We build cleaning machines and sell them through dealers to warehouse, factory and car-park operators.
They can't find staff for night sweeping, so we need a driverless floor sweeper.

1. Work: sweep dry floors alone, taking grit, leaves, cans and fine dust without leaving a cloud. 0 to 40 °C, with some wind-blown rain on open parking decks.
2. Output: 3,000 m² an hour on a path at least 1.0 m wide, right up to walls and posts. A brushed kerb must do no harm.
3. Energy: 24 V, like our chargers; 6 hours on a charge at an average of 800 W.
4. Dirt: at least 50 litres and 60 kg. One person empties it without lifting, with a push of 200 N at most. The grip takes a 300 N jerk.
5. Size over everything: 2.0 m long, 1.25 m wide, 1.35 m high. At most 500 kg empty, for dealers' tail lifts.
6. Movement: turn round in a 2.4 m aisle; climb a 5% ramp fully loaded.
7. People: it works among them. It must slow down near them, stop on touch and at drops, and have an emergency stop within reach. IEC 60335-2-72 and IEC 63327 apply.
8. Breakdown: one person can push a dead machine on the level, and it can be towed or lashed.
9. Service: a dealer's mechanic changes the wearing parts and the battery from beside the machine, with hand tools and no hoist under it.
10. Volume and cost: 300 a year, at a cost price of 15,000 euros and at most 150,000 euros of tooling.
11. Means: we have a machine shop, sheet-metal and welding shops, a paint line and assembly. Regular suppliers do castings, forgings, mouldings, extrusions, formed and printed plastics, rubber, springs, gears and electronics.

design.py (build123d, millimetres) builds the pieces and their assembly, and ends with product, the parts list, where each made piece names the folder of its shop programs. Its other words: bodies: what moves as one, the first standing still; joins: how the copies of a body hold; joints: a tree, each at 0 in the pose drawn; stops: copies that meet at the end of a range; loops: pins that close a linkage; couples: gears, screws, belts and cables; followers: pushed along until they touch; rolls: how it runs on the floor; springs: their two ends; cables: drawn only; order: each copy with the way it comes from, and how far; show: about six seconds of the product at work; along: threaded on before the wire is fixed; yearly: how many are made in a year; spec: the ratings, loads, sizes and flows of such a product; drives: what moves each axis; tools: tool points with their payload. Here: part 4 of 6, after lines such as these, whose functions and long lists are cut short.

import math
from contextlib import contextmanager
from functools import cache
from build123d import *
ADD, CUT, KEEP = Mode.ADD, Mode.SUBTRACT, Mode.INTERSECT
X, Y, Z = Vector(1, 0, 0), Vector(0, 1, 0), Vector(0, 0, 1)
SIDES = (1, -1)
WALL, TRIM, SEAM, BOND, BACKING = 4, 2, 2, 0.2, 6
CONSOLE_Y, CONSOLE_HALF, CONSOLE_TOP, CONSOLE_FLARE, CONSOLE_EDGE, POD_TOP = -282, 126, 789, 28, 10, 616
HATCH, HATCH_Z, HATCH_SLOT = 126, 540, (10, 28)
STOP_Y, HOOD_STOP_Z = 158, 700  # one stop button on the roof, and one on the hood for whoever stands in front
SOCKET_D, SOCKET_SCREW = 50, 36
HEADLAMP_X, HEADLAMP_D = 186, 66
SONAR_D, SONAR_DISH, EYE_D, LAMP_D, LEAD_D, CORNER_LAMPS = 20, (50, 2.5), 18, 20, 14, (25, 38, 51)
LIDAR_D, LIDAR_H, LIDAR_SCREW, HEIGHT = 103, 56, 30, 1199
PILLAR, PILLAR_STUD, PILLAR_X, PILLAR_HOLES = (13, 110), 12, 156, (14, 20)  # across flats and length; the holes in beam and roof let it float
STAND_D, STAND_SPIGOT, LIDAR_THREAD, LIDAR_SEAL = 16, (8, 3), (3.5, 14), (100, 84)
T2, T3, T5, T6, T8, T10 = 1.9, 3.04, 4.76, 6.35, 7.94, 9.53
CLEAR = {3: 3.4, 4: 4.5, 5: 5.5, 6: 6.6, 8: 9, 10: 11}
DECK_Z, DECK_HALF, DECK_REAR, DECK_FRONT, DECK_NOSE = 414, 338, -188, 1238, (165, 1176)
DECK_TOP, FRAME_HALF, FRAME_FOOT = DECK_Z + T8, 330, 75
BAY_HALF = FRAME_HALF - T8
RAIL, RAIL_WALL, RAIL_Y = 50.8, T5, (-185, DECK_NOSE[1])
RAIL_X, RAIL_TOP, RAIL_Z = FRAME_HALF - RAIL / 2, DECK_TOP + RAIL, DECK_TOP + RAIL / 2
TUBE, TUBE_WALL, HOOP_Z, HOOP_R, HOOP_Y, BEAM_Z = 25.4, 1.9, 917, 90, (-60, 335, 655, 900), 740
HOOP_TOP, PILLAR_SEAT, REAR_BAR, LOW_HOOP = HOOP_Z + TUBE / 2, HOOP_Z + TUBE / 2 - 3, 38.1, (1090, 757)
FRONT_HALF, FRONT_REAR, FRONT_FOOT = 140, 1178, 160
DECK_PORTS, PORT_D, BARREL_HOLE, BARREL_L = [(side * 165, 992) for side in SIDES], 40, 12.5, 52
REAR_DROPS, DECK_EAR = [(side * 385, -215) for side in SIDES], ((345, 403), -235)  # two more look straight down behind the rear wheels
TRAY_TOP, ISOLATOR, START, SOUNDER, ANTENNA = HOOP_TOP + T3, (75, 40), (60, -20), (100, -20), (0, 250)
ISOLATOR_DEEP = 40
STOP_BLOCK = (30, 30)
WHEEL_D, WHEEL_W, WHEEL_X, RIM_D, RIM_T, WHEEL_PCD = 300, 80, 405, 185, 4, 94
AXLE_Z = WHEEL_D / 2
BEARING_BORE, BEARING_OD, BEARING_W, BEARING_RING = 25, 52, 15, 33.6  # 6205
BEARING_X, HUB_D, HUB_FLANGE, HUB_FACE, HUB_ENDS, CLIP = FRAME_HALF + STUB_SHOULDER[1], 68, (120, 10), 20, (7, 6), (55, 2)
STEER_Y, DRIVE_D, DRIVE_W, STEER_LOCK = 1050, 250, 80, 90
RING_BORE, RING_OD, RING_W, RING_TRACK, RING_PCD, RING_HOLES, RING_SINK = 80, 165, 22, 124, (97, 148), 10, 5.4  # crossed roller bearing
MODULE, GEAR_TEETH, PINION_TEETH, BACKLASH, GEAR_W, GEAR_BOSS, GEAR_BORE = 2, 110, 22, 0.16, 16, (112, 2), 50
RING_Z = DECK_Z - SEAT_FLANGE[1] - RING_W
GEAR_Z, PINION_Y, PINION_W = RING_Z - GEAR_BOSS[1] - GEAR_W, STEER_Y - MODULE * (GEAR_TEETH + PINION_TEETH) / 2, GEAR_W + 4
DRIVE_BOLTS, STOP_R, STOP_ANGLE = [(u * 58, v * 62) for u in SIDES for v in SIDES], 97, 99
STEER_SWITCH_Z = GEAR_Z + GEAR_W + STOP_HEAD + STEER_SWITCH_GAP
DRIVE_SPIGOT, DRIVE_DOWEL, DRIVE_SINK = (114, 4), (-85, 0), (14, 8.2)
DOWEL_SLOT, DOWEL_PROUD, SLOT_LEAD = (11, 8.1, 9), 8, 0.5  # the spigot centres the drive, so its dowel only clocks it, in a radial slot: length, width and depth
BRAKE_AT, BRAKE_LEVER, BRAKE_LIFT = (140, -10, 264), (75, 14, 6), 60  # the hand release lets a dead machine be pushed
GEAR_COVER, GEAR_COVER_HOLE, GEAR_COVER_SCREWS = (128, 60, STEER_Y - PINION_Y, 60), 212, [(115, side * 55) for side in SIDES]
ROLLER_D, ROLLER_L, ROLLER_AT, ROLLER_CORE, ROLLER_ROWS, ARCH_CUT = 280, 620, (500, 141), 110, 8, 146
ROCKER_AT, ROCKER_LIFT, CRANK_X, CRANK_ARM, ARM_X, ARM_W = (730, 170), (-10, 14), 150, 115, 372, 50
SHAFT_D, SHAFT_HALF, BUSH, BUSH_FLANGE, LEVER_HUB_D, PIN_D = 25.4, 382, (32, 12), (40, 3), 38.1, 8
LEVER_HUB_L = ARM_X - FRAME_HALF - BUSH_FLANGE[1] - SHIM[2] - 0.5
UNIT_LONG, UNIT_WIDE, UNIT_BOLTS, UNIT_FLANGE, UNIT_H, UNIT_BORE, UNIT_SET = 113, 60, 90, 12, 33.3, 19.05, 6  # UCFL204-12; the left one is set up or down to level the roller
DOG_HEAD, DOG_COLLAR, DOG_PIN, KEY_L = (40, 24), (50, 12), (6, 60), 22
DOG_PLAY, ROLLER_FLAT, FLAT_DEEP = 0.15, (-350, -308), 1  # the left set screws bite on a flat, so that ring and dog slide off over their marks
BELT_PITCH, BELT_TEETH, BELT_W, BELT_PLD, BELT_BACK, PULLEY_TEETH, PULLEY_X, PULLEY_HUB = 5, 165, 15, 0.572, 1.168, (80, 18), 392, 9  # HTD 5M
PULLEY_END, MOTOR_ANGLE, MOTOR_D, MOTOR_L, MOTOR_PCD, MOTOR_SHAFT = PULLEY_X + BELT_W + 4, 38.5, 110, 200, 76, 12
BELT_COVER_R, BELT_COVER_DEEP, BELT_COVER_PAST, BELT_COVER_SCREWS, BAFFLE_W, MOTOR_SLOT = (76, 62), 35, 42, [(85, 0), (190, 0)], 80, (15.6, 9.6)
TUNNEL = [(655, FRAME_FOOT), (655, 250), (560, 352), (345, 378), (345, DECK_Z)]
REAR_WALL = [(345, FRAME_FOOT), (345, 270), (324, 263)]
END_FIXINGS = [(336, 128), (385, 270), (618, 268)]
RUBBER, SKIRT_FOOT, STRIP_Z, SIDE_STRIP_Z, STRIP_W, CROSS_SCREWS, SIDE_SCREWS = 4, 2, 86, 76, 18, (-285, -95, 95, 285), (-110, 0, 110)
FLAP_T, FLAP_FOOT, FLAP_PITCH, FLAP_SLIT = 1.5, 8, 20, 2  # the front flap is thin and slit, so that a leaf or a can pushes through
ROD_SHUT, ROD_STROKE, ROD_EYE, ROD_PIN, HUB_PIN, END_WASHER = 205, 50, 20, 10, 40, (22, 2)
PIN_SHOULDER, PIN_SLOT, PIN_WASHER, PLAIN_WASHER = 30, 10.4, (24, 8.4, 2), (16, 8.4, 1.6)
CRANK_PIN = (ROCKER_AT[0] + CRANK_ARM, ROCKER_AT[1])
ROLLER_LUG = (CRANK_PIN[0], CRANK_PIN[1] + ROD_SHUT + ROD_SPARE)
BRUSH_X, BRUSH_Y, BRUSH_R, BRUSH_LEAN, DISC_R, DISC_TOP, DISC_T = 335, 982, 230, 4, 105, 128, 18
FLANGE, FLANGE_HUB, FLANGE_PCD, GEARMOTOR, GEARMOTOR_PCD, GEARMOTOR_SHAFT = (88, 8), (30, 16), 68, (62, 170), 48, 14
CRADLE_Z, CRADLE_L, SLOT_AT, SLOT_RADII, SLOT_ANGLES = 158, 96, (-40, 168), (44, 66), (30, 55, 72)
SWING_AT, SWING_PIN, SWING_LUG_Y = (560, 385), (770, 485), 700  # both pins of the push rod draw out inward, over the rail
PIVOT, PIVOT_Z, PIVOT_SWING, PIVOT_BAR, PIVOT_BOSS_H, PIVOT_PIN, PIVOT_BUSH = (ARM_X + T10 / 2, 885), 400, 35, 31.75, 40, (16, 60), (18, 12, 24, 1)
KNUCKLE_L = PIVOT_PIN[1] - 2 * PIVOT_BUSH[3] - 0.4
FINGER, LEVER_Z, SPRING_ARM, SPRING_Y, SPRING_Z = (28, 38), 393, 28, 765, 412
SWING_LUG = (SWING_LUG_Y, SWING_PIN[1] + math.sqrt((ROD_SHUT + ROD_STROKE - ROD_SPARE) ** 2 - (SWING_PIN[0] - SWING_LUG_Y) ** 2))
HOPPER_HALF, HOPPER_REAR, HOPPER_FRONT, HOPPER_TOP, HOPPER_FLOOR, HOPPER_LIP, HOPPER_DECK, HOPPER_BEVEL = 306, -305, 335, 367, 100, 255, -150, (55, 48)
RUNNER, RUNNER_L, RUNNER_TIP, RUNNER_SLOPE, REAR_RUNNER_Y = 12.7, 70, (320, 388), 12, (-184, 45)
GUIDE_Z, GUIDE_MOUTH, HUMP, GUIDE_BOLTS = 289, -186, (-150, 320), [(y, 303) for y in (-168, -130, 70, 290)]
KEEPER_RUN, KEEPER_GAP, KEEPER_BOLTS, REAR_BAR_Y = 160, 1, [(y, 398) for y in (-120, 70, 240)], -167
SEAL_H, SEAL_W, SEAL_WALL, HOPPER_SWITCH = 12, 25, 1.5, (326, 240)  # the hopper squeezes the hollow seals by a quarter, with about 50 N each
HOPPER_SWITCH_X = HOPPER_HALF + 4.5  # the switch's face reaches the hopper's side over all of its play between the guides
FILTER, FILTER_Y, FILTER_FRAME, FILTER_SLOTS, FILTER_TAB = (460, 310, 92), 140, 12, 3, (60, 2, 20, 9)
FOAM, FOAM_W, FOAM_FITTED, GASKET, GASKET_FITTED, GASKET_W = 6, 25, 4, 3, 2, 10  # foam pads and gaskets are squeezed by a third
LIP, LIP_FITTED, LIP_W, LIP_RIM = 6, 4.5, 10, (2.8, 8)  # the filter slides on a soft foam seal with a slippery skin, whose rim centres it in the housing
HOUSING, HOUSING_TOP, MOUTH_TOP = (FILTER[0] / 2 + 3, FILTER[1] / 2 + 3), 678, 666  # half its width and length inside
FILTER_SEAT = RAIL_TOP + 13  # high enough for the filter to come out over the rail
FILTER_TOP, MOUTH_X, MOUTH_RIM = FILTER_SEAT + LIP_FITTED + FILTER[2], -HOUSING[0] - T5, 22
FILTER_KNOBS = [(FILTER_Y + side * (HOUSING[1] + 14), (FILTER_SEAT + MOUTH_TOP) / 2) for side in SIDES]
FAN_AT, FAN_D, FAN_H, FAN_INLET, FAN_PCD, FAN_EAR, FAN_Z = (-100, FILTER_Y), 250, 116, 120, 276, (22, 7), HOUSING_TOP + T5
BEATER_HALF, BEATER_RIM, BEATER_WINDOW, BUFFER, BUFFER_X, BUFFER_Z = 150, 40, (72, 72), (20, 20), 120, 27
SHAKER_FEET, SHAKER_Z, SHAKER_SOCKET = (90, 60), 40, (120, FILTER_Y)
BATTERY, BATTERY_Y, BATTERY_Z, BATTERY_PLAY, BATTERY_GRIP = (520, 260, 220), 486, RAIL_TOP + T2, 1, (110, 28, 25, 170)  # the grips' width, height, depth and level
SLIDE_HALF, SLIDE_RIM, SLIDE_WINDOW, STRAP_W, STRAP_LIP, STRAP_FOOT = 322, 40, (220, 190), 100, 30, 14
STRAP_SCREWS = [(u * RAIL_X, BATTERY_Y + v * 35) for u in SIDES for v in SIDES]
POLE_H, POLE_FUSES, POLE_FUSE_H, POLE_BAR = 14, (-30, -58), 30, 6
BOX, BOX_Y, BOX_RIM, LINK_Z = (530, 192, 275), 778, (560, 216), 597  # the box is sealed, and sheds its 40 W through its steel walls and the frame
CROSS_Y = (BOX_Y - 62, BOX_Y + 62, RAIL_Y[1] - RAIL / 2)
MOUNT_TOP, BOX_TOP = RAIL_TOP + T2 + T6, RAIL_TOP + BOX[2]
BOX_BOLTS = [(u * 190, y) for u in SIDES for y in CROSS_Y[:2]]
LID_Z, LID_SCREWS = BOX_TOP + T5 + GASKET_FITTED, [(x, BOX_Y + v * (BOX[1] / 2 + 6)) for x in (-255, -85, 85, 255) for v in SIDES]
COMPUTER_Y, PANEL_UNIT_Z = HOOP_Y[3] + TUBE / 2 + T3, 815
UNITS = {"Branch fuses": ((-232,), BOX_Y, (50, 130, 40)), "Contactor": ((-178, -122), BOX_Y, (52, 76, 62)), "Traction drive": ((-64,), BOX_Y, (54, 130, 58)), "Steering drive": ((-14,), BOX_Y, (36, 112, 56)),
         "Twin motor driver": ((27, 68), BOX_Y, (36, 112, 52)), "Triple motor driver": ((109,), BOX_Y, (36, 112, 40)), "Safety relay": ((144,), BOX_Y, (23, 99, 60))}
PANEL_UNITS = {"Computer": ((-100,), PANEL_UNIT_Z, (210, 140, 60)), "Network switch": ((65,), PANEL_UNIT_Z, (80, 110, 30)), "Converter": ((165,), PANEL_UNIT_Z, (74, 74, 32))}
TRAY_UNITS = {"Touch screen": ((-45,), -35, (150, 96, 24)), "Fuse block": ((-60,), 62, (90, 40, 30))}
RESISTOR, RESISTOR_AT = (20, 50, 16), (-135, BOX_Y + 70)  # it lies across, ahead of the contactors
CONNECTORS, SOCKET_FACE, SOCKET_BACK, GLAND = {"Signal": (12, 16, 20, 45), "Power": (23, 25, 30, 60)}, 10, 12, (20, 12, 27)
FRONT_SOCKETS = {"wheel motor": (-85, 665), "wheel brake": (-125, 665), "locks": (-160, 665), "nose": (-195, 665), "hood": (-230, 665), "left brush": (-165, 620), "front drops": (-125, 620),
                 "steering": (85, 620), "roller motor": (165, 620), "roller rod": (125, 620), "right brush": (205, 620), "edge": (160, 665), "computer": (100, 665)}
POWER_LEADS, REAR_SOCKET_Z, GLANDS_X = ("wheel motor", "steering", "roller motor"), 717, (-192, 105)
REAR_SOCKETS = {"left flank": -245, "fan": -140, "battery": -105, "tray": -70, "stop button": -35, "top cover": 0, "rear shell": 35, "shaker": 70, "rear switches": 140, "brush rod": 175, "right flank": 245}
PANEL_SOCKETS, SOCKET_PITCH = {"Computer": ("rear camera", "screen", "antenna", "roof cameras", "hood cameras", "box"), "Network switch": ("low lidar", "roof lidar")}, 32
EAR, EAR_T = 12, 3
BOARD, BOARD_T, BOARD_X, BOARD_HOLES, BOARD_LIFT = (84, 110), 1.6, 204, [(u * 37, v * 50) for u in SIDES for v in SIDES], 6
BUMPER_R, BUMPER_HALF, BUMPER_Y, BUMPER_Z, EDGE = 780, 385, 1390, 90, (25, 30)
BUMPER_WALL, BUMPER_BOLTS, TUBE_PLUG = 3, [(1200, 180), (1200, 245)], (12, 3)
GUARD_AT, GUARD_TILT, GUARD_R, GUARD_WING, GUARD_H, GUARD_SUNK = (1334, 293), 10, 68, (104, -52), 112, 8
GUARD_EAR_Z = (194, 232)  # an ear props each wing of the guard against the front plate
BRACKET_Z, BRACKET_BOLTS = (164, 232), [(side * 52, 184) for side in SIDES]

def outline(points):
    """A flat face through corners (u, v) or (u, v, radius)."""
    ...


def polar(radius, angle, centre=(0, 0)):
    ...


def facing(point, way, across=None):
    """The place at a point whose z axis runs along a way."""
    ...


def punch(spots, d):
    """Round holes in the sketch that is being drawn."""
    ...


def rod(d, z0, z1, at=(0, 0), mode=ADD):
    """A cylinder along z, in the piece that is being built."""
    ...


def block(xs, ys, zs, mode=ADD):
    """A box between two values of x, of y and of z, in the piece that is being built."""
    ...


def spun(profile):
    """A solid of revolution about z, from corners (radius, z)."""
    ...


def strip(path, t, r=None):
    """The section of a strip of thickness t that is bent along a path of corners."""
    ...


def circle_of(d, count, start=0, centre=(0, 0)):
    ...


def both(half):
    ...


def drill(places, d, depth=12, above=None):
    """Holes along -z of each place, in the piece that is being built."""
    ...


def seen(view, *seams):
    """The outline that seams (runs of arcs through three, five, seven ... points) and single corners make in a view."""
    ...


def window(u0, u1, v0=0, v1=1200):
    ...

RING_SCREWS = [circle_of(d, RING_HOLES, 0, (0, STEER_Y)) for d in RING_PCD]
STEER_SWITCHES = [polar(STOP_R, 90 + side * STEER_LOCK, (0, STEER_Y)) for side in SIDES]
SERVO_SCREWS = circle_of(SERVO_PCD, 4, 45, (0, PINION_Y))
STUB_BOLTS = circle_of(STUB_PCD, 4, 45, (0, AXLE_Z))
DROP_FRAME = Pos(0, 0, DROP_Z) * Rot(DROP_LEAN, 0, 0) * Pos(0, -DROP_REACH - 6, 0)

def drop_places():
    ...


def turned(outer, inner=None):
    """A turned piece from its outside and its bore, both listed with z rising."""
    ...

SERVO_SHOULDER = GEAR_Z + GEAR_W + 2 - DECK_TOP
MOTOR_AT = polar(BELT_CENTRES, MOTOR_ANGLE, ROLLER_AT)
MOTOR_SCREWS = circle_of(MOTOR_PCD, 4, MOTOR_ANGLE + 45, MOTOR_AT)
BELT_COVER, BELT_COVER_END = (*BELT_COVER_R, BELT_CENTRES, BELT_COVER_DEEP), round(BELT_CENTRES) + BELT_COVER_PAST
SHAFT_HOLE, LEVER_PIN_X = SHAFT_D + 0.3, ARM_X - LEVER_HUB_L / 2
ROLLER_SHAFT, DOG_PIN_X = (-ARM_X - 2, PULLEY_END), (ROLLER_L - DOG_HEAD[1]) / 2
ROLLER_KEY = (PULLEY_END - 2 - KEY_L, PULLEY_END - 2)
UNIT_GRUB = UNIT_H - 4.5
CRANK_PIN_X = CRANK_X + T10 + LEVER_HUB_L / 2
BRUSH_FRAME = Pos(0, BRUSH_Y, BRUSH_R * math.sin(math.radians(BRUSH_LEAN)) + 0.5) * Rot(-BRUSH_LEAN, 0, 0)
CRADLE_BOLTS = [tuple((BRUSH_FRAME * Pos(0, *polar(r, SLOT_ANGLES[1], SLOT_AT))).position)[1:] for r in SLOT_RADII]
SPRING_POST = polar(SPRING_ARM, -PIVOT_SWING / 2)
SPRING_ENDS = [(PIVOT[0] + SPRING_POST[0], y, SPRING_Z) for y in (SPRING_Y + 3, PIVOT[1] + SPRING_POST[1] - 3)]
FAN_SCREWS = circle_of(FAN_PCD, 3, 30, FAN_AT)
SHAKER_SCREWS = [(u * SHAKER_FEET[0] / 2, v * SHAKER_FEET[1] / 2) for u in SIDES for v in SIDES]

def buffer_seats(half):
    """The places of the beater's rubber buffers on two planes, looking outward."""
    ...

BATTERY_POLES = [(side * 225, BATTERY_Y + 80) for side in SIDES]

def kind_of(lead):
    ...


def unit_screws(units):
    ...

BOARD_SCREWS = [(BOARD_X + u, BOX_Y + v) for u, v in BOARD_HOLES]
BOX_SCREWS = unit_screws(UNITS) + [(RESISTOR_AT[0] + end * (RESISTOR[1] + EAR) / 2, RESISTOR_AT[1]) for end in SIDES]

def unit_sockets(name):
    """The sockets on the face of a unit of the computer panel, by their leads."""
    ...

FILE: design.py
def make_unit(name):
    """A bought electrical unit with two screw ears; its terminals are on top."""
    wide, long, high = RESISTOR if name == "Precharge resistor" else {**UNITS, **PANEL_UNITS, **TRAY_UNITS}[name][2]
    with BuildPart() as unit:
        block(both(wide / 2), both(long / 2), (0, high))
        fillet(unit.edges().filter_by(Axis.Z), 2)
        block(both(min(wide / 2 - 3, 20)), both(long / 2 + EAR), (0, EAR_T))
        if name == "Computer":
            with Locations((0, 40, high)):
                with GridLocations(12, 0, int(wide / 12) - 1, 1):
                    Box(7, long, 20, mode=CUT)
        if name == "Touch screen":
            block(both(wide / 2 - 10), both(long / 2 - 10), (high - 1, high), CUT)
        if name in PANEL_SOCKETS:
            with Locations(*unit_sockets(name).values()):
                add(socket_front("Signal"))
        drill([Pos(0, end * (long + EAR) / 2) for end in SIDES], CLEAR[4])
    return unit.part


def socket_front(kind):
    mate, _, d, _ = CONNECTORS[kind]
    return spun([(0, 0), (d / 2, 0), (d / 2, SOCKET_FACE), (mate / 2, SOCKET_FACE), (mate / 2, 1), (0, 1)])


def make_wall_socket(kind):
    """z = 0 lies on the wall, with a rubber ring under the flange."""
    front = socket_front(kind)
    with BuildPart() as socket:
        add(front)
        rod(CONNECTORS[kind][1], -SOCKET_BACK, 0)
    return socket.part


def make_plug(kind):
    """z = 0 lies on the socket's face; the lead leaves by a cord grip."""
    mate, _, d, long = CONNECTORS[kind]
    return spun([(0, -8), (mate / 2, -8), (mate / 2, 0), (d / 2, 0), (d / 2, 14), (d / 2 - 2, 14), (d / 2 - 2, long - 12), (d / 2 - 4, long), (0, long)])


def make_cable_gland():
    d, bore, high = GLAND
    with BuildPart() as gland:
        hexagon(25, 0, 5)
        add(spun([(0, -SOCKET_BACK), (d / 2, -SOCKET_BACK), (d / 2, 9), (12, 9), (12, high, 5), (0, high)]))
        rod(bore, -SOCKET_BACK, high, mode=CUT)
    return gland.part


def make_controller_board():
    with BuildPart() as board:
        with BuildSketch():
            Rectangle(*BOARD)
            punch(BOARD_HOLES, 3.2)
        extrude(amount=BOARD_T)
    return board.part


def make_grommet(panel_t):
    r = PORT_D / 2
    return turned([(r, -3 - panel_t), (r + 1.5, -panel_t), (r, -panel_t), (r, 0), (r + 4, 0), (r + 4, 3)], [(r - 4, -3 - panel_t), (r - 4, 3)])


def make_isolator_body():
    with BuildPart() as body_:
        block(both(30), both(30), (-T3 - ISOLATOR_DEEP, -T3))
        rod(22, -T3, 10)
        rod(10.1, -10, 10, mode=CUT)
    return body_.part


def make_isolator_key():
    with BuildPart() as key:
        rod(10, -9.9, 22)
        block(both(28), both(6), (22, 40))
        fillet(key.edges().group_by(Axis.Z)[-1], 4)
    return key.part


def make_start_body():
    return spun([(0, -36), (11, -36), (11, 0), (14.5, 0), (14.5, 6, 1), (9.1, 6), (9.1, 4), (10.1, 4), (10.1, -START_TRAVEL), (0, -START_TRAVEL)])


def make_start_head():
    return spun([(0, 0), (10, 0), (10, 4), (9, 4), (9, 9, 1), (0, 9)])


def make_sounder():
    return spun([(0, -36), (11, -36), (11, 0), (14.5, 0), (14.5, 13, 2), (3, 13), (3, 9), (0, 9)])


def make_antenna():
    return spun([(0, -14), (11, -14), (11, 0), (25, 0), (25, 22, 10), (0, 22)])


# ======== Bumper and low lidar

def bumper_arc(more=0):
    """The bumper's centre line from above, or a line so far ahead of it."""
    half = math.degrees(math.asin(BUMPER_HALF / BUMPER_R))
    return Edge.make_three_point_arc(*((*polar(BUMPER_R + more, 90 + k * half, (0, BUMPER_Y - BUMPER_R)), BUMPER_Z) for k in (-1, 0, 1)))


def along_bumper(section):
    arc = bumper_arc()
    with BuildPart() as bar:
        with BuildSketch(Plane(arc @ 0, x_dir=(arc % 0).cross(Z), z_dir=arc % 0)):
            add(section)
        sweep(path=arc)
    return bar.part


def make_bumper_bar():
    with BuildSketch() as section:
        RectangleRounded(TUBE, TUBE, 1.5 * BUMPER_WALL)
        RectangleRounded(TUBE - 2 * BUMPER_WALL, TUBE - 2 * BUMPER_WALL, 0.5 * BUMPER_WALL, mode=CUT)
    return along_bumper(section.sketch)


def make_tube_plug():
    """Its ribs are a little larger than the tube's bore."""
    (deep, cap), bore = TUBE_PLUG, TUBE - 2 * BUMPER_WALL
    with BuildPart() as plug:
        for side, r, z0, z1 in ((TUBE, 1.5 * BUMPER_WALL, 0, cap), (bore - 1, 1.5, -deep, 0), *((bore + 0.4, 1.7, z, z + 1) for z in (-8, -4))):
            with BuildSketch(Plane.XY.offset(z0)):
                RectangleRounded(side, side, r)
            extrude(amount=z1 - z0)
        fillet(plug.faces().sort_by(Axis.Z)[-1].edges(), 2)
    return plug.part


def make_safety_edge():
    back, (deep, high) = TUBE / 2 + 0.05, EDGE
    lower = [(back, -high / 2), (back + deep, -high / 2, 5), (back + deep, -2), (back + deep - 3, -1)]
    return along_bumper(outline(lower + [(p[0], -p[1], *p[2:]) for p in lower[::-1]]))


def make_bumper_arm():
    y, low, high = BUMPER_BOLTS[0][0], BUMPER_Z - 8, BUMPER_Z + 8
    end = BUMPER_Y - BUMPER_R + math.sqrt((BUMPER_R - TUBE / 2) ** 2 - (FRONT_HALF + T10) ** 2)
    with BuildPart() as arm:
        with BuildSketch(Plane.YZ):
            add(outline([(y - 19, low, 20), (end, low), (end, high), (y + 19, high + 8, 20), (y + 19, BUMPER_BOLTS[1][1] + 18, 8), (y - 19, BUMPER_BOLTS[1][1] + 18, 8)]))
            punch(BUMPER_BOLTS, CLEAR[10])
        extrude(amount=T10 / 2, both=True)
    return arm.part


GUARD_FRAME = Pos(0, *GUARD_AT) * Rot(-GUARD_TILT, 0, 0)
GUARD_SPREAD = math.degrees(math.acos(GUARD_R / math.hypot(*GUARD_WING)) + math.atan2(GUARD_WING[1], GUARD_WING[0]))


def guard_side(more=0):
    """The guard's inside from above: the end of its right wing, its round front, and the end of its left wing."""
    wing = [Vector(side * GUARD_WING[0], GUARD_WING[1]) + Vector(*polar(more, 90 - side * (90 - GUARD_SPREAD))) for side in SIDES]
    return [wing[0]], [polar(GUARD_R + more, a) for a in (GUARD_SPREAD, 90, 180 - GUARD_SPREAD)], [wing[1]]


def make_guard_wall():
    with BuildPart() as wall:
        with BuildSketch(Plane.XY.offset(-T2)):
            add(seen(Plane.XY, *guard_side(T2), *(run[::-1] for run in guard_side()[::-1])))
        extrude(amount=T2 - GUARD_H)
    return wall.part


def make_guard_top():
    with BuildPart() as top:
        with BuildSketch():
            add(seen(Plane.XY, *guard_side(T2)))
            Circle(LIDAR_D / 2 + 2, mode=CUT)
            Rectangle(LIDAR_D - 30, LIDAR_D, align=(Align.CENTER, Align.MAX), mode=CUT)
        extrude(amount=-T2)
    return top.part


def make_guard_ear():
    low, high = GUARD_EAR_Z
    edge = (GUARD_FRAME * Pos(0, GUARD_WING[1], 0)).position
    with BuildPart() as ear:
        with BuildSketch(Plane.YZ):
            add(outline([(DECK_FRONT, low), *((edge.Y + (z - edge.Z) * math.tan(math.radians(GUARD_TILT)), z) for z in (low, high)), (DECK_FRONT, high)]))
        extrude(amount=T3 / 2, both=True)
    return ear.part


def make_lidar_bracket():
    foot, half = DECK_FRONT + T5 / 2, GUARD_R * math.cos(math.radians(GUARD_SPREAD))
    knee, tip = (tuple((GUARD_FRAME * Pos(0, y, -GUARD_SUNK - T5 / 2)).position)[1:] for y in (GUARD_WING[1] + 2, GUARD_R))
    with BuildPart() as bracket:
        with BuildSketch(Plane.YZ):
            add(strip([(foot, BRACKET_Z[0]), (foot, BRACKET_Z[1]), (knee[0], BRACKET_Z[1]), knee, tip], T5))
        extrude(amount=half + 8, both=True)
        with BuildSketch(Plane(GUARD_FRAME)):
            add(seen(Plane.XY, [(half + 8, -200)], [(half + 8, 0)], *([polar(GUARD_R, a) for a in (GUARD_SPREAD, 90, 180 - GUARD_SPREAD)],), [(-half - 8, 0)], [(-half - 8, -200)]))
        extrude(amount=-200, mode=KEEP)
        drill([facing((u, foot, v), Y) for u, v in BRACKET_BOLTS], CLEAR[8], T5)
        drill([GUARD_FRAME * Pos(side * LIDAR_SCREW, 0, -GUARD_SUNK) for side in SIDES], CLEAR[5], T5 + 1)
        drill([GUARD_FRAME * Pos(0, LIDAR_SCREW, -GUARD_SUNK)], LEAD_D, T5 + 1)
    return bracket.part


# ======== Sensors, lamps and fittings

LIDAR_CAP, LIDAR_FINS = 15, (9, 7, 2.5, 3, 26)  # grooves in the rear of its cap: number, pitch, width, depth, and how far behind the middle they begin


def make_lidar_body():
    with BuildPart() as lidar:
        rod(LIDAR_D - 2, 0, LIDAR_H - LIDAR_CAP)
        spots = [Pos(side * LIDAR_SCREW, 0) for side in SIDES]
        drill(spots, STAND_SPIGOT[0], LIDAR_THREAD[0])
        drill(spots, 5, LIDAR_THREAD[1])
    return lidar.part


def make_lidar_cap():
    r, (count, pitch, wide, deep, start) = LIDAR_D / 2, LIDAR_FINS
    with BuildPart() as cap:
        add(spun([(0, LIDAR_H - LIDAR_CAP), (r, LIDAR_H - LIDAR_CAP), (r, LIDAR_H, 2), (0, LIDAR_H)]))
        with Locations((0, -start - r / 2, LIDAR_H)):
            with GridLocations(pitch, 0, count, 1):
                Box(wide, r, 2 * deep, mode=CUT)
    return cap.part


def panel_head(d, deep):
    """A round sensor that is pushed through a cover up to its bezel."""
    r = d / 2
    return spun([(0, -deep), (r - 1, -deep), (r - 0.05, 1 - deep), (r - 0.05, 0), (r + 1.5, 0), (r + 1, 1.2), (r - 3, 1.2), (r - 4, 0.4), (0, 0.4)])


def make_sonar():
    return panel_head(SONAR_D, 14)


def make_camera():
    return panel_head(EYE_D, 18)


def make_signal_lamp():
    r = LAMP_D / 2
    return spun([(0, -20), (r, -20), (r, -8), (r + 2, -8), (r + 2, -WALL - 0.8), (r - 0.03, -WALL - 0.8), (r - 0.03, -1), (r - 2, -0.6), (0, -0.6)])


def make_headlamp():
    r = HEADLAMP_D / 2
    return spun([(0, -14), (11, -14), (11, 0), (r, 0), (r, 7, 2), (r - 4, 7), (r - 6, 3), (5, 3), (4, 5), (0, 5)])


def make_panel_nut():
    with BuildPart() as nut:
        with BuildSketch():
            RegularPolygon(13.5, 6, major_radius=False)
            Circle(11, mode=CUT)
        extrude(amount=5)
    return nut.part


STOP_TRAVEL, START_TRAVEL = 5, 3


def make_stop_body():
    return spun([(0, -45), (11, -45), (11, 0), (15, 0), (15, 11, 1), (9.1, 11), (9.1, 3), (10.1, 3), (10.1, -STOP_TRAVEL), (0, -STOP_TRAVEL)])


def make_stop_head():
    return spun([(0, 0), (10, 0), (10, 3), (9, 3), (9, 16.5), (15, 16.5), (15, 31), (20, 32), (20, 40, 5), (0, 41)])


def make_proximity_switch():
    """An M12 barrel from its sensing face."""
    return spun([(0, 0), (6, 0), (6, 46), (4, 46), (4, BARREL_L), (0, BARREL_L)])


def make_socket():
    with BuildPart() as socket:
        with BuildSketch():
            RectangleRounded(2 * SOCKET_SCREW + 14, SOCKET_D + 12, 8)
        extrude(amount=4)
        rod(SOCKET_D - 1, -30, 30)
        for side in SIDES:
            rod(12, 12, 30, (side * 10, 0), CUT)
        drill([Pos(side * SOCKET_SCREW, 0) for side in SIDES], CLEAR[4])
    return socket.part


HINGE_REACH, HINGE_R = 20, 4
HINGE_AT = (-HATCH / 2 - HINGE_REACH, CONSOLE_Y + WALL + HINGE_R + 0.1, HATCH_Z)


def make_hinge_leaf():
    with BuildPart() as leaf:
        block((-30, -HINGE_R - 1), (-HINGE_R - 0.1, -2), both(22))
        for side in SIDES:
            block((-8, 0), (-HINGE_R - 0.1, 0), (side * 12.1, side * 22))
            rod(2 * HINGE_R, side * 12.1, side * 22)
        rod(4, *both(22))
    return leaf.part


def make_hinge_arm():
    """The gooseneck that swings the hatch clear of its opening."""
    r = HINGE_REACH + 8
    with BuildPart() as arm:
        with BuildSketch():
            Circle(r + 2)
            Circle(r, mode=CUT)
            add(window(-1, r + 2, -HINGE_R - 0.1, r + 2), mode=KEEP)
            add([window(-1, 1, 0, r + 1), window(r, r + 30, -HINGE_R - 0.1, -2)])
            Circle(HINGE_R - 0.3)
            Circle(2.03, mode=CUT)
        extrude(amount=12, both=True)
    return arm.part


def make_star_knob():
    with BuildPart() as knob:
        with BuildSketch(Plane.XY.offset(10)):
            Circle(16)
            with PolarLocations(18, 7):
                Circle(4.8, mode=CUT)
        extrude(amount=11)
        rod(12, 0, 10)
        rod(6, 0, -12)
    return knob.part


def ring(d, bore, z0, z1):
    with BuildPart() as sleeve:
        rod(d, z0, z1)
        if bore:
            rod(bore, z0, z1, mode=CUT)
    return sleeve.part


def hexagon(flats, z0, z1, mode=ADD):
    with BuildSketch(Plane.XY.offset(z0)) as flat:
        RegularPolygon(flats / 2, 6, major_radius=False)
    extrude(flat.sketch, amount=z1 - z0, dir=Z, mode=mode)


# Head size and height, and key, of each standard's screws
HEADS = {"ISO4762": {3: (5.5, 3, 2.5), 4: (7, 4, 3), 5: (8.5, 5, 4), 6: (10, 6, 5), 8: (13, 8, 6)}, "ISO7380": {4: (7.6, 2.2, 2.5), 5: (9.5, 2.75, 3)}, "ISO4017": {8: (13, 5.3, 0), 10: (16, 6.4, 0)}}
SHOULDERS = {8: (13, 5.5, 4, 6, 11), 10: (16, 7, 5, 8, 13), 16: (24, 11, 8, 12, 18)}  # and the thread's size and length


@cache
def make_screw(standard, d, length):
    across, high, key = HEADS[standard][d]
    with BuildPart() as screw:
        add(spun([(0, -length), (d / 2 - 0.6, -length), (d / 2, 0.6 - length), (d / 2, 0), (0, 0)]))
        if standard == "ISO4017":
            hexagon(across, 0, high)
        else:
            add(spun([(0, 0), (across / 2, 0), (across / 2, high * (0.9 if standard == "ISO4762" else 0.25)), (across * (0.45 if standard == "ISO4762" else 0.27), high), (0, high)]))
        if key:
            hexagon(key, high * 0.45, high, CUT)
    return screw.part


def make_shoulder_screw(d, length):
    """To ISO 7379; z = 0 is under its head."""
    head, high, key, thread_d, thread_l = SHOULDERS[d]
    with BuildPart() as screw:
        rod(head, 0, high)
        rod(d - 0.02, 0, -length)
        rod(thread_d, -length, -length - thread_l)
        hexagon(key, high * 0.45, high, CUT)
    return screw.part


def make_set_screw():
    with BuildPart() as screw:
        add(spun([(0, -6), (2, -6), (3, -5), (3, 0), (0, 0)]))
        hexagon(3, -2.5, 0, CUT)
    return screw.part


# Width across flats, height and collar of the nylon-insert nuts
LOCK_NUTS = {4: (7, 3.2, 1.8), 6: (10, 4.9, 1.9), 8: (13, 6.8, 2.4), 10: (16, 8.4, 3), 20: (30, 18, 6)}


def make_nut(d, flats, high, collar=0):
    with BuildPart() as nut:
        hexagon(flats, 0, high)
        if collar:
            rod(flats - 1, high, high + collar)
        rod(d, 0, high + collar, mode=CUT)
    return nut.part


# ======== Putting it together: where each copy lies, what it moves with, what joins it, and its way in

PLACES, BODIES, JOINS, STEPS = {}, {"chassis": []}, [], [[]]
HERE, OVER = Location(), Rot(180, 0, 0)
HAND = {1: "right", -1: "left"}
SCREW_NAMES = {"ISO4762": "Screw M", "ISO7380": "Button screw M", "ISO4017": "Bolt M"}
SCREWS = {}


def numbers(vector):
    return [round(v, 4) + 0 for v in vector]


def axis_of(place):
    return Plane(place).z_dir


def copy_of(name, place, body="chassis"):
    PLACES.setdefault(name, []).append(place)
    BODIES.setdefault(body, []).append(f"{name}-{len(PLACES[name])}")
    return BODIES[body][-1]


def put(copies, *path):
    """One step of the assembly; the path leads from the place outward."""
    STEPS[-1].append({"put": list(copies), **({"path": [numbers(move) for move in path]} if path else {})})


def join(copy, others, how):
    JOINS.extend([copy, other, how] for other in others)


def fit(name, place, *path, body="chassis", **joins):
    """Puts in one copy, and joins it as in weld=[...]."""
    copy = copy_of(name, place, body)
    put([copy], *path)
    for how, others in joins.items():
        join(copy, others, how)
    return copy


def push(name, place, travel=60, **words):
    """Puts in a copy along its own axis."""
    return fit(name, place, axis_of(place) * travel, **words)


def screw(standard, d, length, places, *path, body="chassis"):
    name = f"{SCREW_NAMES[standard]}{d}x{length}"
    SCREWS[name] = (standard, d, length)
    return [fit(name, place, axis_of(place) * (length + 2), *path, body=body) for place in places]


def bolt_through(standard, d, length, places, grip, *path, body="chassis"):
    """Screws with nylon-insert nuts; the path is that of the nuts."""
    screw(standard, d, length, places, body=body)
    for place in places:
        fit(f"Lock nut M{d}", place * Pos(0, 0, -grip) * OVER, axis_of(place) * (grip - length - 2), *path, body=body)


@contextmanager
def group(name, *path):
    """What is built aside first, and put in as one."""
    STEPS.append([])
    yield
    steps = STEPS.pop()
    STEPS[-1].append({"group": name, "steps": steps})
    put(["@" + name], *path)


def across(side, x, spot, ahead=Y):
    """The place at (y, z) on a plane at one side, looking outward."""
    return facing((side * x, *spot), X * side, ahead)


def downward(spots, z, frame=HERE):
    return [frame * Pos(*spot, z) * OVER for spot in spots]


def upward(spots, z, frame=HERE):
    return [frame * Pos(*spot, z) for spot in spots]


def weld_chassis():
    """Every seam of the frame; it is then coated, before anything else goes on it."""
    deck = fit("Deck", HERE)
    plates = [fit("Side plate", Pos(side * (FRAME_HALF - T8 / 2), 0, 0), -Z * 50, weld=[deck]) for side in SIDES]
    fit("Rear bar", Pos(0, REAR_BAR_Y, DECK_Z - REAR_BAR / 2), -Y * 100, weld=[deck, *plates])
    fit("Tunnel", HERE, -Z * 400, weld=[deck, *plates])
    fit("Rear wall", HERE, -Z * 250, weld=plates)
    for name in ("Front plate", "Roller lug"):
        fit(name, Pos(CRANK_X * (name == "Roller lug"), 0, 0), -Z * 400, weld=[deck])
    for side in SIDES:
        push("Stop block", Pos(0, STEER_Y, DECK_Z) * Rot(0, 0, side * STOP_ANGLE) * Pos(-side * STOP_BLOCK[0] / 2, STOP_R, 0) * OVER, weld=[deck])
    for place in drop_places():
        fit("Drop bracket", place, -Z * 300, weld=[deck])
    rails = [fit("Rail", Pos(side * RAIL_X, sum(RAIL_Y) / 2, RAIL_Z) * Rot(0, 0, 90), Z * 60, weld=[deck]) for side in SIDES]
    for name, y in zip(("Cross tube", "Cross tube", "Nose tube"), CROSS_Y):
        fit(name, Pos(0, y, RAIL_Z), Z * 60, weld=[deck, *rails])
    weld_housing()
    fit("Battery tray", HERE, Z * 60, weld=rails)
    hoops = [fit("Hoop", Pos(0, y, 0), Z * 500, weld=rails) for y in HOOP_Y]
    fit("Low hoop", Pos(0, LOW_HOOP[0], 0), Z * 500, weld=rails)
    fit("Computer panel", HERE, Y * 30, weld=hoops[3:])
    for side in SIDES:
        fit("Pillar beam", Pos(side * PILLAR_X, sum(HOOP_Y[1:3]) / 2, PILLAR_SEAT) * Rot(0, 0, 90), Z * 60, weld=hoops[1:3])
    fit("Rear beam", Pos(0, HOOP_Y[0], BEAM_Z), -Y * 200, weld=hoops[:1])
    fit("Brush lug", HERE, Y * 20, X * 100, weld=[hoops[2]])
    fit("Service tray", HERE, Z * 30, weld=hoops[:2])


def dress_chassis():
    """Rubber, plastics and sensors go on the coated frame."""
    push("Tray grommet", Pos(0, STOP_Y, TRAY_TOP))
    fit("Seal", Pos(0, REAR_BAR_Y, DECK_Z - REAR_BAR) * OVER, -Z * 400, glue=["Rear bar-1"])
    fit("Seal", facing((0, REAR_WALL[0][0] - T2 / 2, HOPPER_LIP - SEAL_W / 2), -Y, X), -Y * 600, glue=["Rear wall-1"])
    for side, plate in zip(SIDES, ("Side plate-1", "Side plate-2")):
        for spot in (ROCKER_AT, SWING_AT):
            push("Bush", across(side, FRAME_HALF, spot), press=[plate])
        inside = Pos(side * (BAY_HALF - RUNNER / 2), 0, 0)
        fit("Keeper", inside, -Z * 20, X * side * -40, -Z * 400)
        fit("Guide", inside, X * side * -40, -Y * 40, -Z * 400)
        screw("ISO4762", 6, 20, [across(side, FRAME_HALF, spot) for spot in GUIDE_BOLTS + KEEPER_BOLTS])
    for spot in DECK_PORTS:
        push("Deck grommet", Pos(*spot, DECK_TOP))
    barrels = [*(("Proximity switch", place, STEER_SWITCH_Z - DECK_TOP, T8) for place in upward(STEER_SWITCHES, DECK_TOP)),
               ("Hopper switch", across(1, FRAME_HALF, HOPPER_SWITCH), HOPPER_SWITCH_X - FRAME_HALF, T8),
               *(("Drop sensor", place * DROP_FRAME * Pos(0, 0, T3 / 2), -16, T3) for place in drop_places()), *(("Drop sensor", place, -22, T8) for place in upward(REAR_DROPS, DECK_TOP))]
    for name, place, face, grip in barrels:
        push(name, place * Pos(0, 0, face))
        push("Sensor nut", place)
        push("Sensor nut", place * Pos(0, 0, -grip) * OVER)


def fit_rear_wheel(side):
    wheel, spot, out = f"{HAND[side]} wheel", (0, AXLE_Z), X * side
    push("Stub axle", across(side, FRAME_HALF, spot))
    screw("ISO4017", 10, 20, [across(side, BAY_HALF, bolt) * OVER for bolt in STUB_BOLTS])
    with group(f"{HAND[side]} hub", out * 100):
        hub = fit("Wheel hub", across(side, BEARING_X, spot), body=wheel)
        for x in (BEARING_X + BEARING_W, BEARING_X):
            rings = copy_of("Bearing outer ring", across(side, x, spot), wheel), copy_of("Bearing inner ring", across(side, x, spot))
            put(rings, out * -60)
            join(rings[0], [hub], "press")
        fit("Circlip", across(side, BEARING_X, spot), out * -30, body=wheel, snap=[hub])
    push("Axle nut", across(side, BEARING_X + 2 * BEARING_W, spot))
    put([copy_of(name, across(side, WHEEL_X, spot), wheel) for name in ("Tyre", "Rim")], out * 150)
    screw("ISO4017", 10, 16, upward(circle_of(WHEEL_PCD, 5), HUB_FACE + RIM_T, across(side, BEARING_X, spot)), body=wheel)


def end_screw(place, body, length=12):
    """A wide washer and its screw, which keep a hub on its shaft, a motor in its slots or a plastic cover on its sleeves."""
    push("End washer", place, 20, body=body)
    screw("ISO4762", 6, length, [place * Pos(0, 0, END_WASHER[1])], body=body)


def fit_steering():
    head, servo = Pos(0, STEER_Y, 0), Pos(0, PINION_Y, 0) * Rot(0, 0, 90)
    fit("Ring seat", head * Pos(0, 0, DECK_Z), -Z * 400)
    put([copy_of("Ring outer", head * Pos(0, 0, RING_Z)), copy_of("Ring inner", head * Pos(0, 0, RING_Z), "fork")], -Z * 400)
    screw("ISO4762", 5, 35, downward(RING_SCREWS[1], RING_Z + RING_SINK))
    put([copy_of("Servo case", Pos(0, PINION_Y, DECK_TOP)), copy_of("Servo shaft", servo * Pos(0, 0, DECK_TOP), "pinion"), copy_of("Servo hand end", servo * Pos(0, 0, DECK_TOP), "servo rotor")], Z * 90, Y * 100, Z * 600)
    screw("ISO4762", 6, 16, upward(SERVO_SCREWS, DECK_TOP + 10), Z * 250, Y * 60, Z * 400)
    foot = servo * Pos(0, 0, DECK_TOP + SERVO_SHOULDER - PINION_W)
    fit("Pinion", foot, -Z * 400, body="pinion")
    end_screw(foot * OVER, "pinion")
    cover = facing((0, STEER_Y, DECK_Z), -Z, -Y)
    with group("steered wheel", -Z * 400):
        put([copy_of("Drive case", head, "fork"), copy_of("Drive wheel", across(1, 0, (STEER_Y, DRIVE_D / 2)), "drive wheel"), copy_of("Brake lever", head * facing(BRAKE_AT, X, Y), "brake lever")])
        push("Dowel", head * Pos(*DRIVE_DOWEL, GEAR_Z + DOWEL_PROUD - 20), 30, body="fork", press=["Drive case-1"])
        fit("Gear cover", cover, Z * 100)
        with group("steering gear", Z * 100):
            fit("Steering gear", head * Pos(0, 0, GEAR_Z), body="fork")
            screw("ISO4762", 8, 12, upward([(0, STOP_R)], GEAR_Z + GEAR_W, head), body="fork")
        screw("ISO4762", 8, 20, upward(DRIVE_BOLTS, GEAR_Z + GEAR_W - DRIVE_SINK[1], head), body="fork")
        for place in upward(GEAR_COVER_SCREWS, 0, cover):
            push("Gear sleeve", place, -100)
    screw("ISO4762", 5, 35, upward(RING_SCREWS[0], RING_Z + RING_W - RING_SINK), Z * 150, Y * 300, body="fork")
    for place in upward(GEAR_COVER_SCREWS, GEAR_COVER[-1] + WALL, cover):
        end_screw(place, "chassis", 80)


def lever(name, x, hub_x, pivot, body):
    """A lever with its hub welded on."""
    arm = fit(name, Pos(x, 0, 0), body=body)
    return fit("Lever hub", facing((hub_x, *pivot), X, Z), X * math.copysign(50, hub_x - x), body=body, weld=[arm])


def arm_lever(name, side, pivot, body):
    return lever(name, side * (ARM_X + T10 / 2) - T10 / 2, side * LEVER_PIN_X - LEVER_HUB_L / 2, pivot, body)


def push_rod(name, lug, pin):
    """Case and ram between two eyes."""
    x = CRANK_X - ROD_EYE / 2 if name == "roller" else ARM_X - ROD_EYE / 2
    way = Vector(0, *pin) - Vector(0, *lug)
    return copy_of("Push rod case", facing((x, *lug), way, X), f"{name} rod"), copy_of("Push rod ram", facing((x, *pin), way, X), f"{name} ram")


def float_pin(place, body):
    """A shoulder screw through a push rod's eye and a lever's slot; its nut clamps a wide washer to the shoulder's end."""
    push("Float pin", place, 50, body=body)
    end = place * Pos(0, 0, -PIN_SHOULDER) * OVER
    push("Pin washer", end, 20, body=body)
    push("Lock nut M8", end * Pos(0, 0, PIN_WASHER[2]), 20, body=body)


def lug_pin(place):
    """A shoulder screw through a push rod's eye into its lug, with a nut to lock it."""
    push("Shoulder screw", place, 40)
    push("Thin nut", place * Pos(0, 0, -ROD_EYE - T6) * OVER, 20)


def cross_shaft(pivot, body):
    shaft = fit("Cross shaft", across(1, 0, pivot, Z), X * 800, body=body)
    for side in SIDES:
        push("Shim ring", across(side, FRAME_HALF + BUSH_FLANGE[1] + 0.5, pivot), body=body)
    return shaft


def skirt(name, thick, kind, place, screws, wall):
    push(name, place, 20)
    push(f"{kind} strip", place * Pos(0, 0, thick), 20)
    bolt_through("ISO4762", 4, 16, upward([(u, 0) for u in screws], thick + T3, place), T3 + thick + wall, -Z * 100)


BELT_WAY = Vector(0, *polar(1, MOTOR_ANGLE))

def fit_roller():
    skirt("Front flap", FLAP_T, "Cross", facing((0, TUNNEL[0][0] + T2 / 2, STRIP_Z), Y, -X), CROSS_SCREWS, T2)
    skirt("Cross skirt", RUBBER, "Cross", facing((0, REAR_WALL[0][0] - T2 / 2, STRIP_Z), -Y, X), CROSS_SCREWS, T2)
    middle, dogs = across(1, 0, ROLLER_AT, BELT_WAY), [across(side, ROLLER_L / 2, ROLLER_AT, BELT_WAY) for side in SIDES]
    to_flat = Rot(0, 0, -90)
    with group("roller", X * 800):
        shaft = fit("Roller shaft", middle, body="roller")
        dog = push("Drive dog", dogs[0], 150, body="roller")
        push("Dog pin", middle * facing((-DOG_PIN[1] / 2, 0, DOG_PIN_X), X), 80, body="roller", press=[dog, shaft])
        push("Roller", middle, -800, body="roller")
        push("Drive dog", dogs[1] * to_flat, 150, body="roller")
        push("Set screw", dogs[1] * to_flat * facing((0, UNIT_BORE / 2 - FLAT_DEEP + 6, DOG_COLLAR[1] / 2), Y), 30, body="roller")
    for side in SIDES:
        with group(f"{HAND[side]} end plate", X * side * 150):
            fit("End plate", Pos(side * (FRAME_HALF + T3 / 2) - T3 / 2, 0, 0))
            skirt("Side skirt", RUBBER, "Side", across(side, FRAME_HALF + T3, (ROLLER_AT[0], SIDE_STRIP_Z), Y * side), SIDE_SCREWS, T3)
    screw("ISO4762", 6, 12, [across(1, FRAME_HALF + T3, spot) for spot in END_FIXINGS])
    for spot in END_FIXINGS:
        push("Star knob", across(-1, FRAME_HALF + T3, spot))
    with group("crank", -Z * 200):
        hubs = [lever("Crank", CRANK_X, CRANK_X + T10, ROCKER_AT, "rocker")]
    shaft = cross_shaft(ROCKER_AT, "rocker")
    for side, name in zip(SIDES, ("Motor arm", "Rocker arm")):
        unit, inner = across(side, ARM_X, ROLLER_AT) * OVER, across(side, ARM_X, ROLLER_AT, BELT_WAY) * OVER * to_flat
        with group(f"{HAND[side]} rocker", X * side * 300):
            hubs.append(arm_lever(name, side, ROCKER_AT, "rocker"))
            if side > 0:
                push("Belt baffle", across(1, ARM_X + T10, ROLLER_AT, BELT_WAY) * Pos(BELT_COVER_END + 1, 0, 0), body="rocker", weld=[f"{name}-1"])
            put([copy_of("Unit housing", unit, "rocker"), copy_of("Unit ring", inner, "roller")], X * side * -60)
            bolts = upward([(u * UNIT_BOLTS / 2, 0) for u in SIDES], UNIT_FLANGE, unit)
            if side < 0:
                bolt_through("ISO4017", 10, 35, bolts, UNIT_FLANGE + T10, body="rocker")
            else:
                screw("ISO4017", 10, 22, bolts, body="rocker")
                motor = across(1, ARM_X, MOTOR_AT, BELT_WAY) * OVER
                put([copy_of("Roller motor", motor, "rocker"), copy_of("Roller motor shaft", motor, "roller motor")], -X * 80)
                for spot in MOTOR_SCREWS:
                    end_screw(across(1, ARM_X + T10, spot), "rocker", 20)
        push("Set screw", inner * facing((0, UNIT_BORE / 2 - FLAT_DEEP * (side < 0) + 6, UNIT_GRUB), Y), 30, body="roller")
    for hub, x in zip(hubs, (CRANK_PIN_X, LEVER_PIN_X)):
        push("Hub pin", Pos(x, ROCKER_AT[0], ROCKER_AT[1] + HUB_PIN / 2) * OVER, 200, body="rocker", press=[hub, shaft])
    # To change the roller, this fitted screw and three knobs come out and two set screws are backed off the flat; left arm, end plate, dog and roller then slide off the shaft through the lower door
    fitted = Pos(-LEVER_PIN_X, ROCKER_AT[0], ROCKER_AT[1] - LEVER_HUB_D / 2) * OVER
    push("Plain washer", fitted, body="rocker")
    push("Fitted screw", fitted * Pos(0, 0, PLAIN_WASHER[2]), body="rocker")
    push("Lock nut M6", fitted * Pos(0, 0, PLAIN_WASHER[2] - HUB_PIN) * OVER, 20, body="rocker")
    push("Key", middle * facing((UNIT_BORE / 2 - 3.5, 0, sum(ROLLER_KEY) / 2), X, Z), 20, body="roller")
    wheels = [(across(1, PULLEY_X - PULLEY_HUB, spot, BELT_WAY), bore, body) for spot, bore, body in ((ROLLER_AT, UNIT_BORE, "roller"), (MOTOR_AT, MOTOR_SHAFT, "roller motor"))]
    with group("belt drive", X * 80):
        fit("Motor pulley", wheels[1][0], body="roller motor")
        STEPS[-1].append({"put": [copy_of("Belt", across(1, PULLEY_X + 1, ROLLER_AT, BELT_WAY), "rocker")], "in_place": "wound"})  # an endless belt, laid over the flange and then tightened
        fit("Roller pulley", wheels[0][0], -X * 60, body="roller")
    for place, bore, body in wheels:
        push("Set screw", place * facing((0, bore / 2 + 6, 3.7), Y), 20, body=body)
    cover = across(1, ARM_X + T10, ROLLER_AT, BELT_WAY)
    for place in upward(BELT_COVER_SCREWS, 0, cover):
        push("Belt sleeve", place, 80, body="rocker")
    push("Belt cover", cover, 80, body="rocker")
    for place in upward(BELT_COVER_SCREWS, BELT_COVER_DEEP + WALL, cover):
        end_screw(place, "rocker", 50)
    put(push_rod("roller", ROLLER_LUG, CRANK_PIN), -X * 30, -Z * 420)
    lug_pin(facing((CRANK_X - ROD_EYE, *ROLLER_LUG), -X))
    float_pin(facing((CRANK_X - ROD_EYE, *CRANK_PIN), -X), "roller ram")


def fit_side_brushes():
    shaft = cross_shaft(SWING_AT, "swing")
    for side in SIDES:
        pivot, head = Pos(side * PIVOT[0], PIVOT[1], PIVOT_Z), f"{HAND[side]} head"
        with group(f"{HAND[side]} brush arm", X * side * 150):
            hub = arm_lever("Brush arm", side, SWING_AT, "swing")
            fit("Pivot boss", pivot, Y * 50, body="swing", weld=[f"Brush arm-{len(PLACES['Brush arm'])}"])
            with group(f"{HAND[side]} knuckle", -Z * 100):
                ends = [pivot * Pos(0, 0, (way * KNUCKLE_L - PIVOT_PIN[1]) / 2) for way in SIDES]
                knuckle = fit("Knuckle", ends[1], body=head)
                fit("Spring lever", Pos(side * PIVOT[0], PIVOT[1], LEVER_Z + T5 / 2) * Rot(0, 90 - 90 * side, 0), Z * 50, body=head, weld=[knuckle])
                fit("Head link", Pos(side * PIVOT[0], 0, 0), Y * 50, body=head, weld=[knuckle])
                for place in (ends[0], ends[1] * OVER):
                    push("Pivot bush", place, 20, body=head, press=[knuckle])
            push("Pivot screw", pivot * Pos(0, 0, -PIVOT_PIN[1]) * OVER, 100, body="swing")
            push("Post nut", across(side, ARM_X + T10, (SPRING_Y, SPRING_Z)), 20, body="swing")  # each of the spring's posts is a screw, locked by a nut
            push("Post nut", Pos(side * SPRING_ENDS[1][0], PIVOT[1] + SPRING_POST[1], LEVER_Z + T5), 20, body=head)
            fit("Swing spring", facing((side * SPRING_ENDS[0][0], *SPRING_ENDS[0][1:]), Y), X * side * 40, body="swing")
            screw("ISO4762", 6, 40, [across(side, ARM_X + 40, (SPRING_Y, SPRING_Z))], body="swing")
            screw("ISO4762", 6, 30, [Pos(side * SPRING_ENDS[1][0], PIVOT[1] + SPRING_POST[1], LEVER_Z + 29)], body=head)
        push("Hub pin", Pos(side * LEVER_PIN_X, SWING_AT[0], SWING_AT[1] - HUB_PIN / 2), 200, body="swing", press=[hub, shaft])
    put(push_rod("brush", SWING_LUG, SWING_PIN), -X * 4, Y * 90, X * 150)
    lug_pin(facing((ARM_X - ROD_EYE, *SWING_LUG), -X))
    float_pin(facing((ARM_X - ROD_EYE, *SWING_PIN), -X), "brush ram")
    for side in SIDES:
        frame, head, brush = Pos(side * BRUSH_X, 0, 0) * BRUSH_FRAME, f"{HAND[side]} head", f"{HAND[side]} brush"
        with group(f"{HAND[side]} brush head", axis_of(frame) * -400):
            push("Cradle front", frame, 100, body=head, weld=[fit("Cradle", frame, body=head)])
            motor = frame * Pos(0, 0, CRADLE_Z + T5)
            put([copy_of("Brush motor", motor, head), copy_of("Brush motor shaft", motor, brush)], axis_of(frame) * 150)
            screw("ISO4762", 5, 12, downward(circle_of(GEARMOTOR_PCD, 4, 45), CRADLE_Z, frame), body=head)
            push("Brush flange", frame * Pos(0, 0, DISC_TOP), -60, body=brush)
            end_screw(frame * Pos(0, 0, DISC_TOP) * OVER, brush)
        screw("ISO4017", 8, 16, [across(side, ARM_X + T10 + T5, spot) for spot in CRADLE_BOLTS], body=head)
        put([copy_of(name, frame, brush) for name in ("Brush disc", "Bristles")], axis_of(frame) * -150)
        screw("ISO4762", 6, 25, downward(circle_of(FLANGE_PCD, 4, 45), DISC_TOP - DISC_T, frame), body=brush)


def weld_housing():
    """The filter's housing is welded on the deck; the fan stays on it when the filter is changed."""
    with group("filter housing", Z * 300):
        seat_ = fit("Filter seat", HERE)
        walls = [fit("Housing end", Pos(0, FILTER_Y, 0), X * 30, weld=["Deck-1", seat_])]
        for end in SIDES:
            walls.append(fit("Housing side", Pos(0, FILTER_Y + end * (HOUSING[1] + T2 / 2), 0), Y * end * 30, weld=["Deck-1", seat_, walls[0]]))
            fit("Filter guide", Pos(0, FILTER_Y + end * (HOUSING[1] - T10 / 2), FILTER_TOP), Z * 150, weld=walls[-1:])
        top = fit("Housing top", HERE, Z * 30, weld=walls)
        fit("Housing mouth", HERE, -X * 30, weld=["Deck-1", *walls[1:], seat_, top])


SHAKER_PLUG = Pos(*SHAKER_SOCKET, FAN_Z)


def fit_plug(kind, socket, *path):
    fit(f"{kind} plug", socket * Pos(0, 0, SOCKET_FACE), axis_of(socket) * 12, *path)


def fit_socket(kind, place, wall, nut_way, *path):
    """A sealed socket in a wall, with its nut and its lead's plug."""
    fit(f"{kind} socket", place, axis_of(place) * 30, *path)
    fit(f"{kind} nut", place * Pos(0, 0, -wall) * OVER, axis_of(place) * -SOCKET_BACK, nut_way)
    fit_plug(kind, place, *path)


def fit_fan():
    with group("beater", -X * 800):
        fit("Beater", HERE)
        foot = Pos(0, FILTER_Y, FILTER_TOP + T5)
        put([copy_of("Shaker case", foot), copy_of("Shaker weight", foot * facing((0, 0, SHAKER_Z), Y, Z), "shaker")], Z * 50)
        screw("ISO4762", 5, 16, upward(SHAKER_SCREWS, 12, foot))
        for place in buffer_seats(HOUSING[1] - BUFFER[1]):
            put([copy_of("Buffer plate", place), copy_of("Buffer rubber", place), copy_of("Buffer plate", place * Pos(0, 0, BUFFER[1]) * OVER)], axis_of(place) * 20)
            screw("ISO4762", 6, 10, [place * Pos(0, 0, -T5) * OVER])
    for place in buffer_seats(HOUSING[1] + T2):
        end_screw(place, "chassis", 8)
    fit_socket("Signal", SHAKER_PLUG, T5, -X * 600)
    put([copy_of(name, Pos(*FAN_AT, FAN_Z), body) for name, body in (("Fan case", "chassis"), ("Impeller", "impeller"))], Z * 20, -X * 600)
    screw("ISO4762", 6, 12, upward(FAN_SCREWS, FAN_Z + FAN_EAR[1]))


def fit_filter():
    """It slides in through the left upper door, as it does in service."""
    foot = Pos(0, FILTER_Y, FILTER_SEAT + LIP_FITTED)
    put([copy_of("Filter", foot), copy_of("Filter gasket", foot)], -X * 800)
    with group("filter hatch", -X * 400):
        fit("Hatch gasket", HERE, X * 20, glue=[fit("Filter hatch", HERE)])
    for side, spot in zip(SIDES, FILTER_KNOBS):
        fit("Star knob", across(-1, GASKET_FITTED + T3 - MOUTH_X, spot), -X * 14, Y * side * -40, -X * 400)


def fit_battery():
    """It slides in through the left upper door, as it does in service; each strap goes in by the door on its side."""
    foot = Pos(0, BATTERY_Y, BATTERY_Z)
    fit("Battery", foot, -X * 800)
    for side in SIDES:
        with group(f"{HAND[side]} strap", Z * 10, X * side * 300):
            strap = fit("Battery strap", foot * Rot(0, 0, 90 - 90 * side))
            push("Battery pad", foot * facing((side * (BATTERY[0] / 2 - STRAP_LIP + FOAM_W / 2), 0, BATTERY[2] + FOAM_FITTED), -Z, Y), 20, glue=[strap])
    screw("ISO4762", 6, 12, upward(STRAP_SCREWS, BATTERY_Z + T3))
    pole = Pos(*BATTERY_POLES[1], BATTERY_Z + BATTERY[2] + POLE_H)
    fit("Pole fuses", pole, Z * 2, -X * 600)
    screw("ISO4017", 8, 16, [pole * Pos(0, 0, POLE_BAR)])


BOX_SOCKETS = {**{lead: facing((x, BOX_Y + BOX[1] / 2, z), Y) for lead, (x, z) in FRONT_SOCKETS.items()}, **{lead: facing((x, BOX_Y - BOX[1] / 2, REAR_SOCKET_Z), -Y) for lead, x in REAR_SOCKETS.items()}}
GLAND_SEATS = [facing((x, BOX_Y - BOX[1] / 2, REAR_SOCKET_Z), -Y) for x in GLANDS_X]
UNIT_SEATS = {name: facing((x, COMPUTER_Y, z), Y, -X) for name, ((x,), z, _) in PANEL_UNITS.items()}
SOCKETS = {**BOX_SOCKETS, **{lead: UNIT_SEATS[name] * place for name in PANEL_SOCKETS for lead, place in unit_sockets(name).items()}}


def fit_electrics():
    with group("box", Z * 600):
        tray = fit("Box tray", HERE)
        walls = [fit(name, Pos(0, BOX_Y + end * (BOX[1] - T2) / 2, 0), Y * end * 30, weld=[tray]) for name, end in zip(("Box front", "Box back"), SIDES)]
        fit("Box gasket", HERE, Z * 20, glue=[fit("Box rim", HERE, Z * 20, weld=[tray, *walls])])
        with group("mounting plate", Z * 300):
            fit("Mounting plate", HERE)
            for name, (xs, y, _) in UNITS.items():
                for x in xs:
                    push(name, Pos(x, y, MOUNT_TOP), 100)
            push("Precharge resistor", Pos(*RESISTOR_AT, MOUNT_TOP) * Rot(0, 0, 90), 100)
            screw("ISO4762", 4, 8, upward(BOX_SCREWS, MOUNT_TOP + EAR_T))
            for place in upward(BOARD_SCREWS, MOUNT_TOP):
                push("Spacer", place, 100)
            push("Controller board", Pos(BOARD_X, BOX_Y, MOUNT_TOP + BOARD_LIFT), 100)
            screw("ISO4762", 3, 12, upward(BOARD_SCREWS, MOUNT_TOP + BOARD_LIFT + BOARD_T))
    screw("ISO4762", 6, 16, upward(BOX_BOLTS, MOUNT_TOP))
    from_behind = (-Y * 70, -X * 800)
    for lead, place in BOX_SOCKETS.items():
        fit_socket(kind_of(lead), place, T2, Z * 100, *from_behind * (lead in REAR_SOCKETS))
    for place in GLAND_SEATS:
        fit("Cable gland", place, -Y * 30, *from_behind)
        fit("Gland nut", place * Pos(0, 0, -T2) * OVER, Y * SOCKET_BACK, Z * 100)
    fit("Box lid", HERE, Z * 400)
    screw("ISO4762", 4, 10, upward(LID_SCREWS, LID_Z + T2))
    for name, place in UNIT_SEATS.items():
        push(name, place)
    screw("ISO4762", 4, 8, [facing((x, COMPUTER_Y + EAR_T, z), Y) for x, z in unit_screws(PANEL_UNITS)])
    for lead in (lead for leads in PANEL_SOCKETS.values() for lead in leads):
        fit_plug("Signal", SOCKETS[lead])


def fit_controls():
    for name, ((x,), y, _) in TRAY_UNITS.items():
        push(name, Pos(x, y, TRAY_TOP))
    screw("ISO4762", 4, 8, upward(unit_screws(TRAY_UNITS), TRAY_TOP + EAR_T))
    isolator, start, sounder, antenna = upward([ISOLATOR, START, SOUNDER, ANTENNA], TRAY_TOP)
    fit("Isolator body", isolator, -Z * 60)
    push("Panel nut", isolator)
    push("Isolator key", isolator, body="isolator key")
    put([copy_of("Start body", start), copy_of("Start head", start, "start head")], Z * 60)
    push("Sounder", sounder)
    push("Antenna", antenna)
    for place in (start, sounder, antenna):
        push("Panel nut", place * Pos(0, 0, -T3) * OVER)


# Where a post stands on something else than a hoop or the rear beam: its thickness, and the screw's length
POST_GRIPS = {"Nose post": (RAIL, 65), "Nose low post": (T6, 20), "Side low post": (T8, 20), "Roof tip post": (T3, 16), "Top cover front post": (T3, 16)}
POST_WAYS = dict.fromkeys(("Roof rear post", "Roof front post", "Hood post", "Nose post"), (-Y * 60, Z * 600))
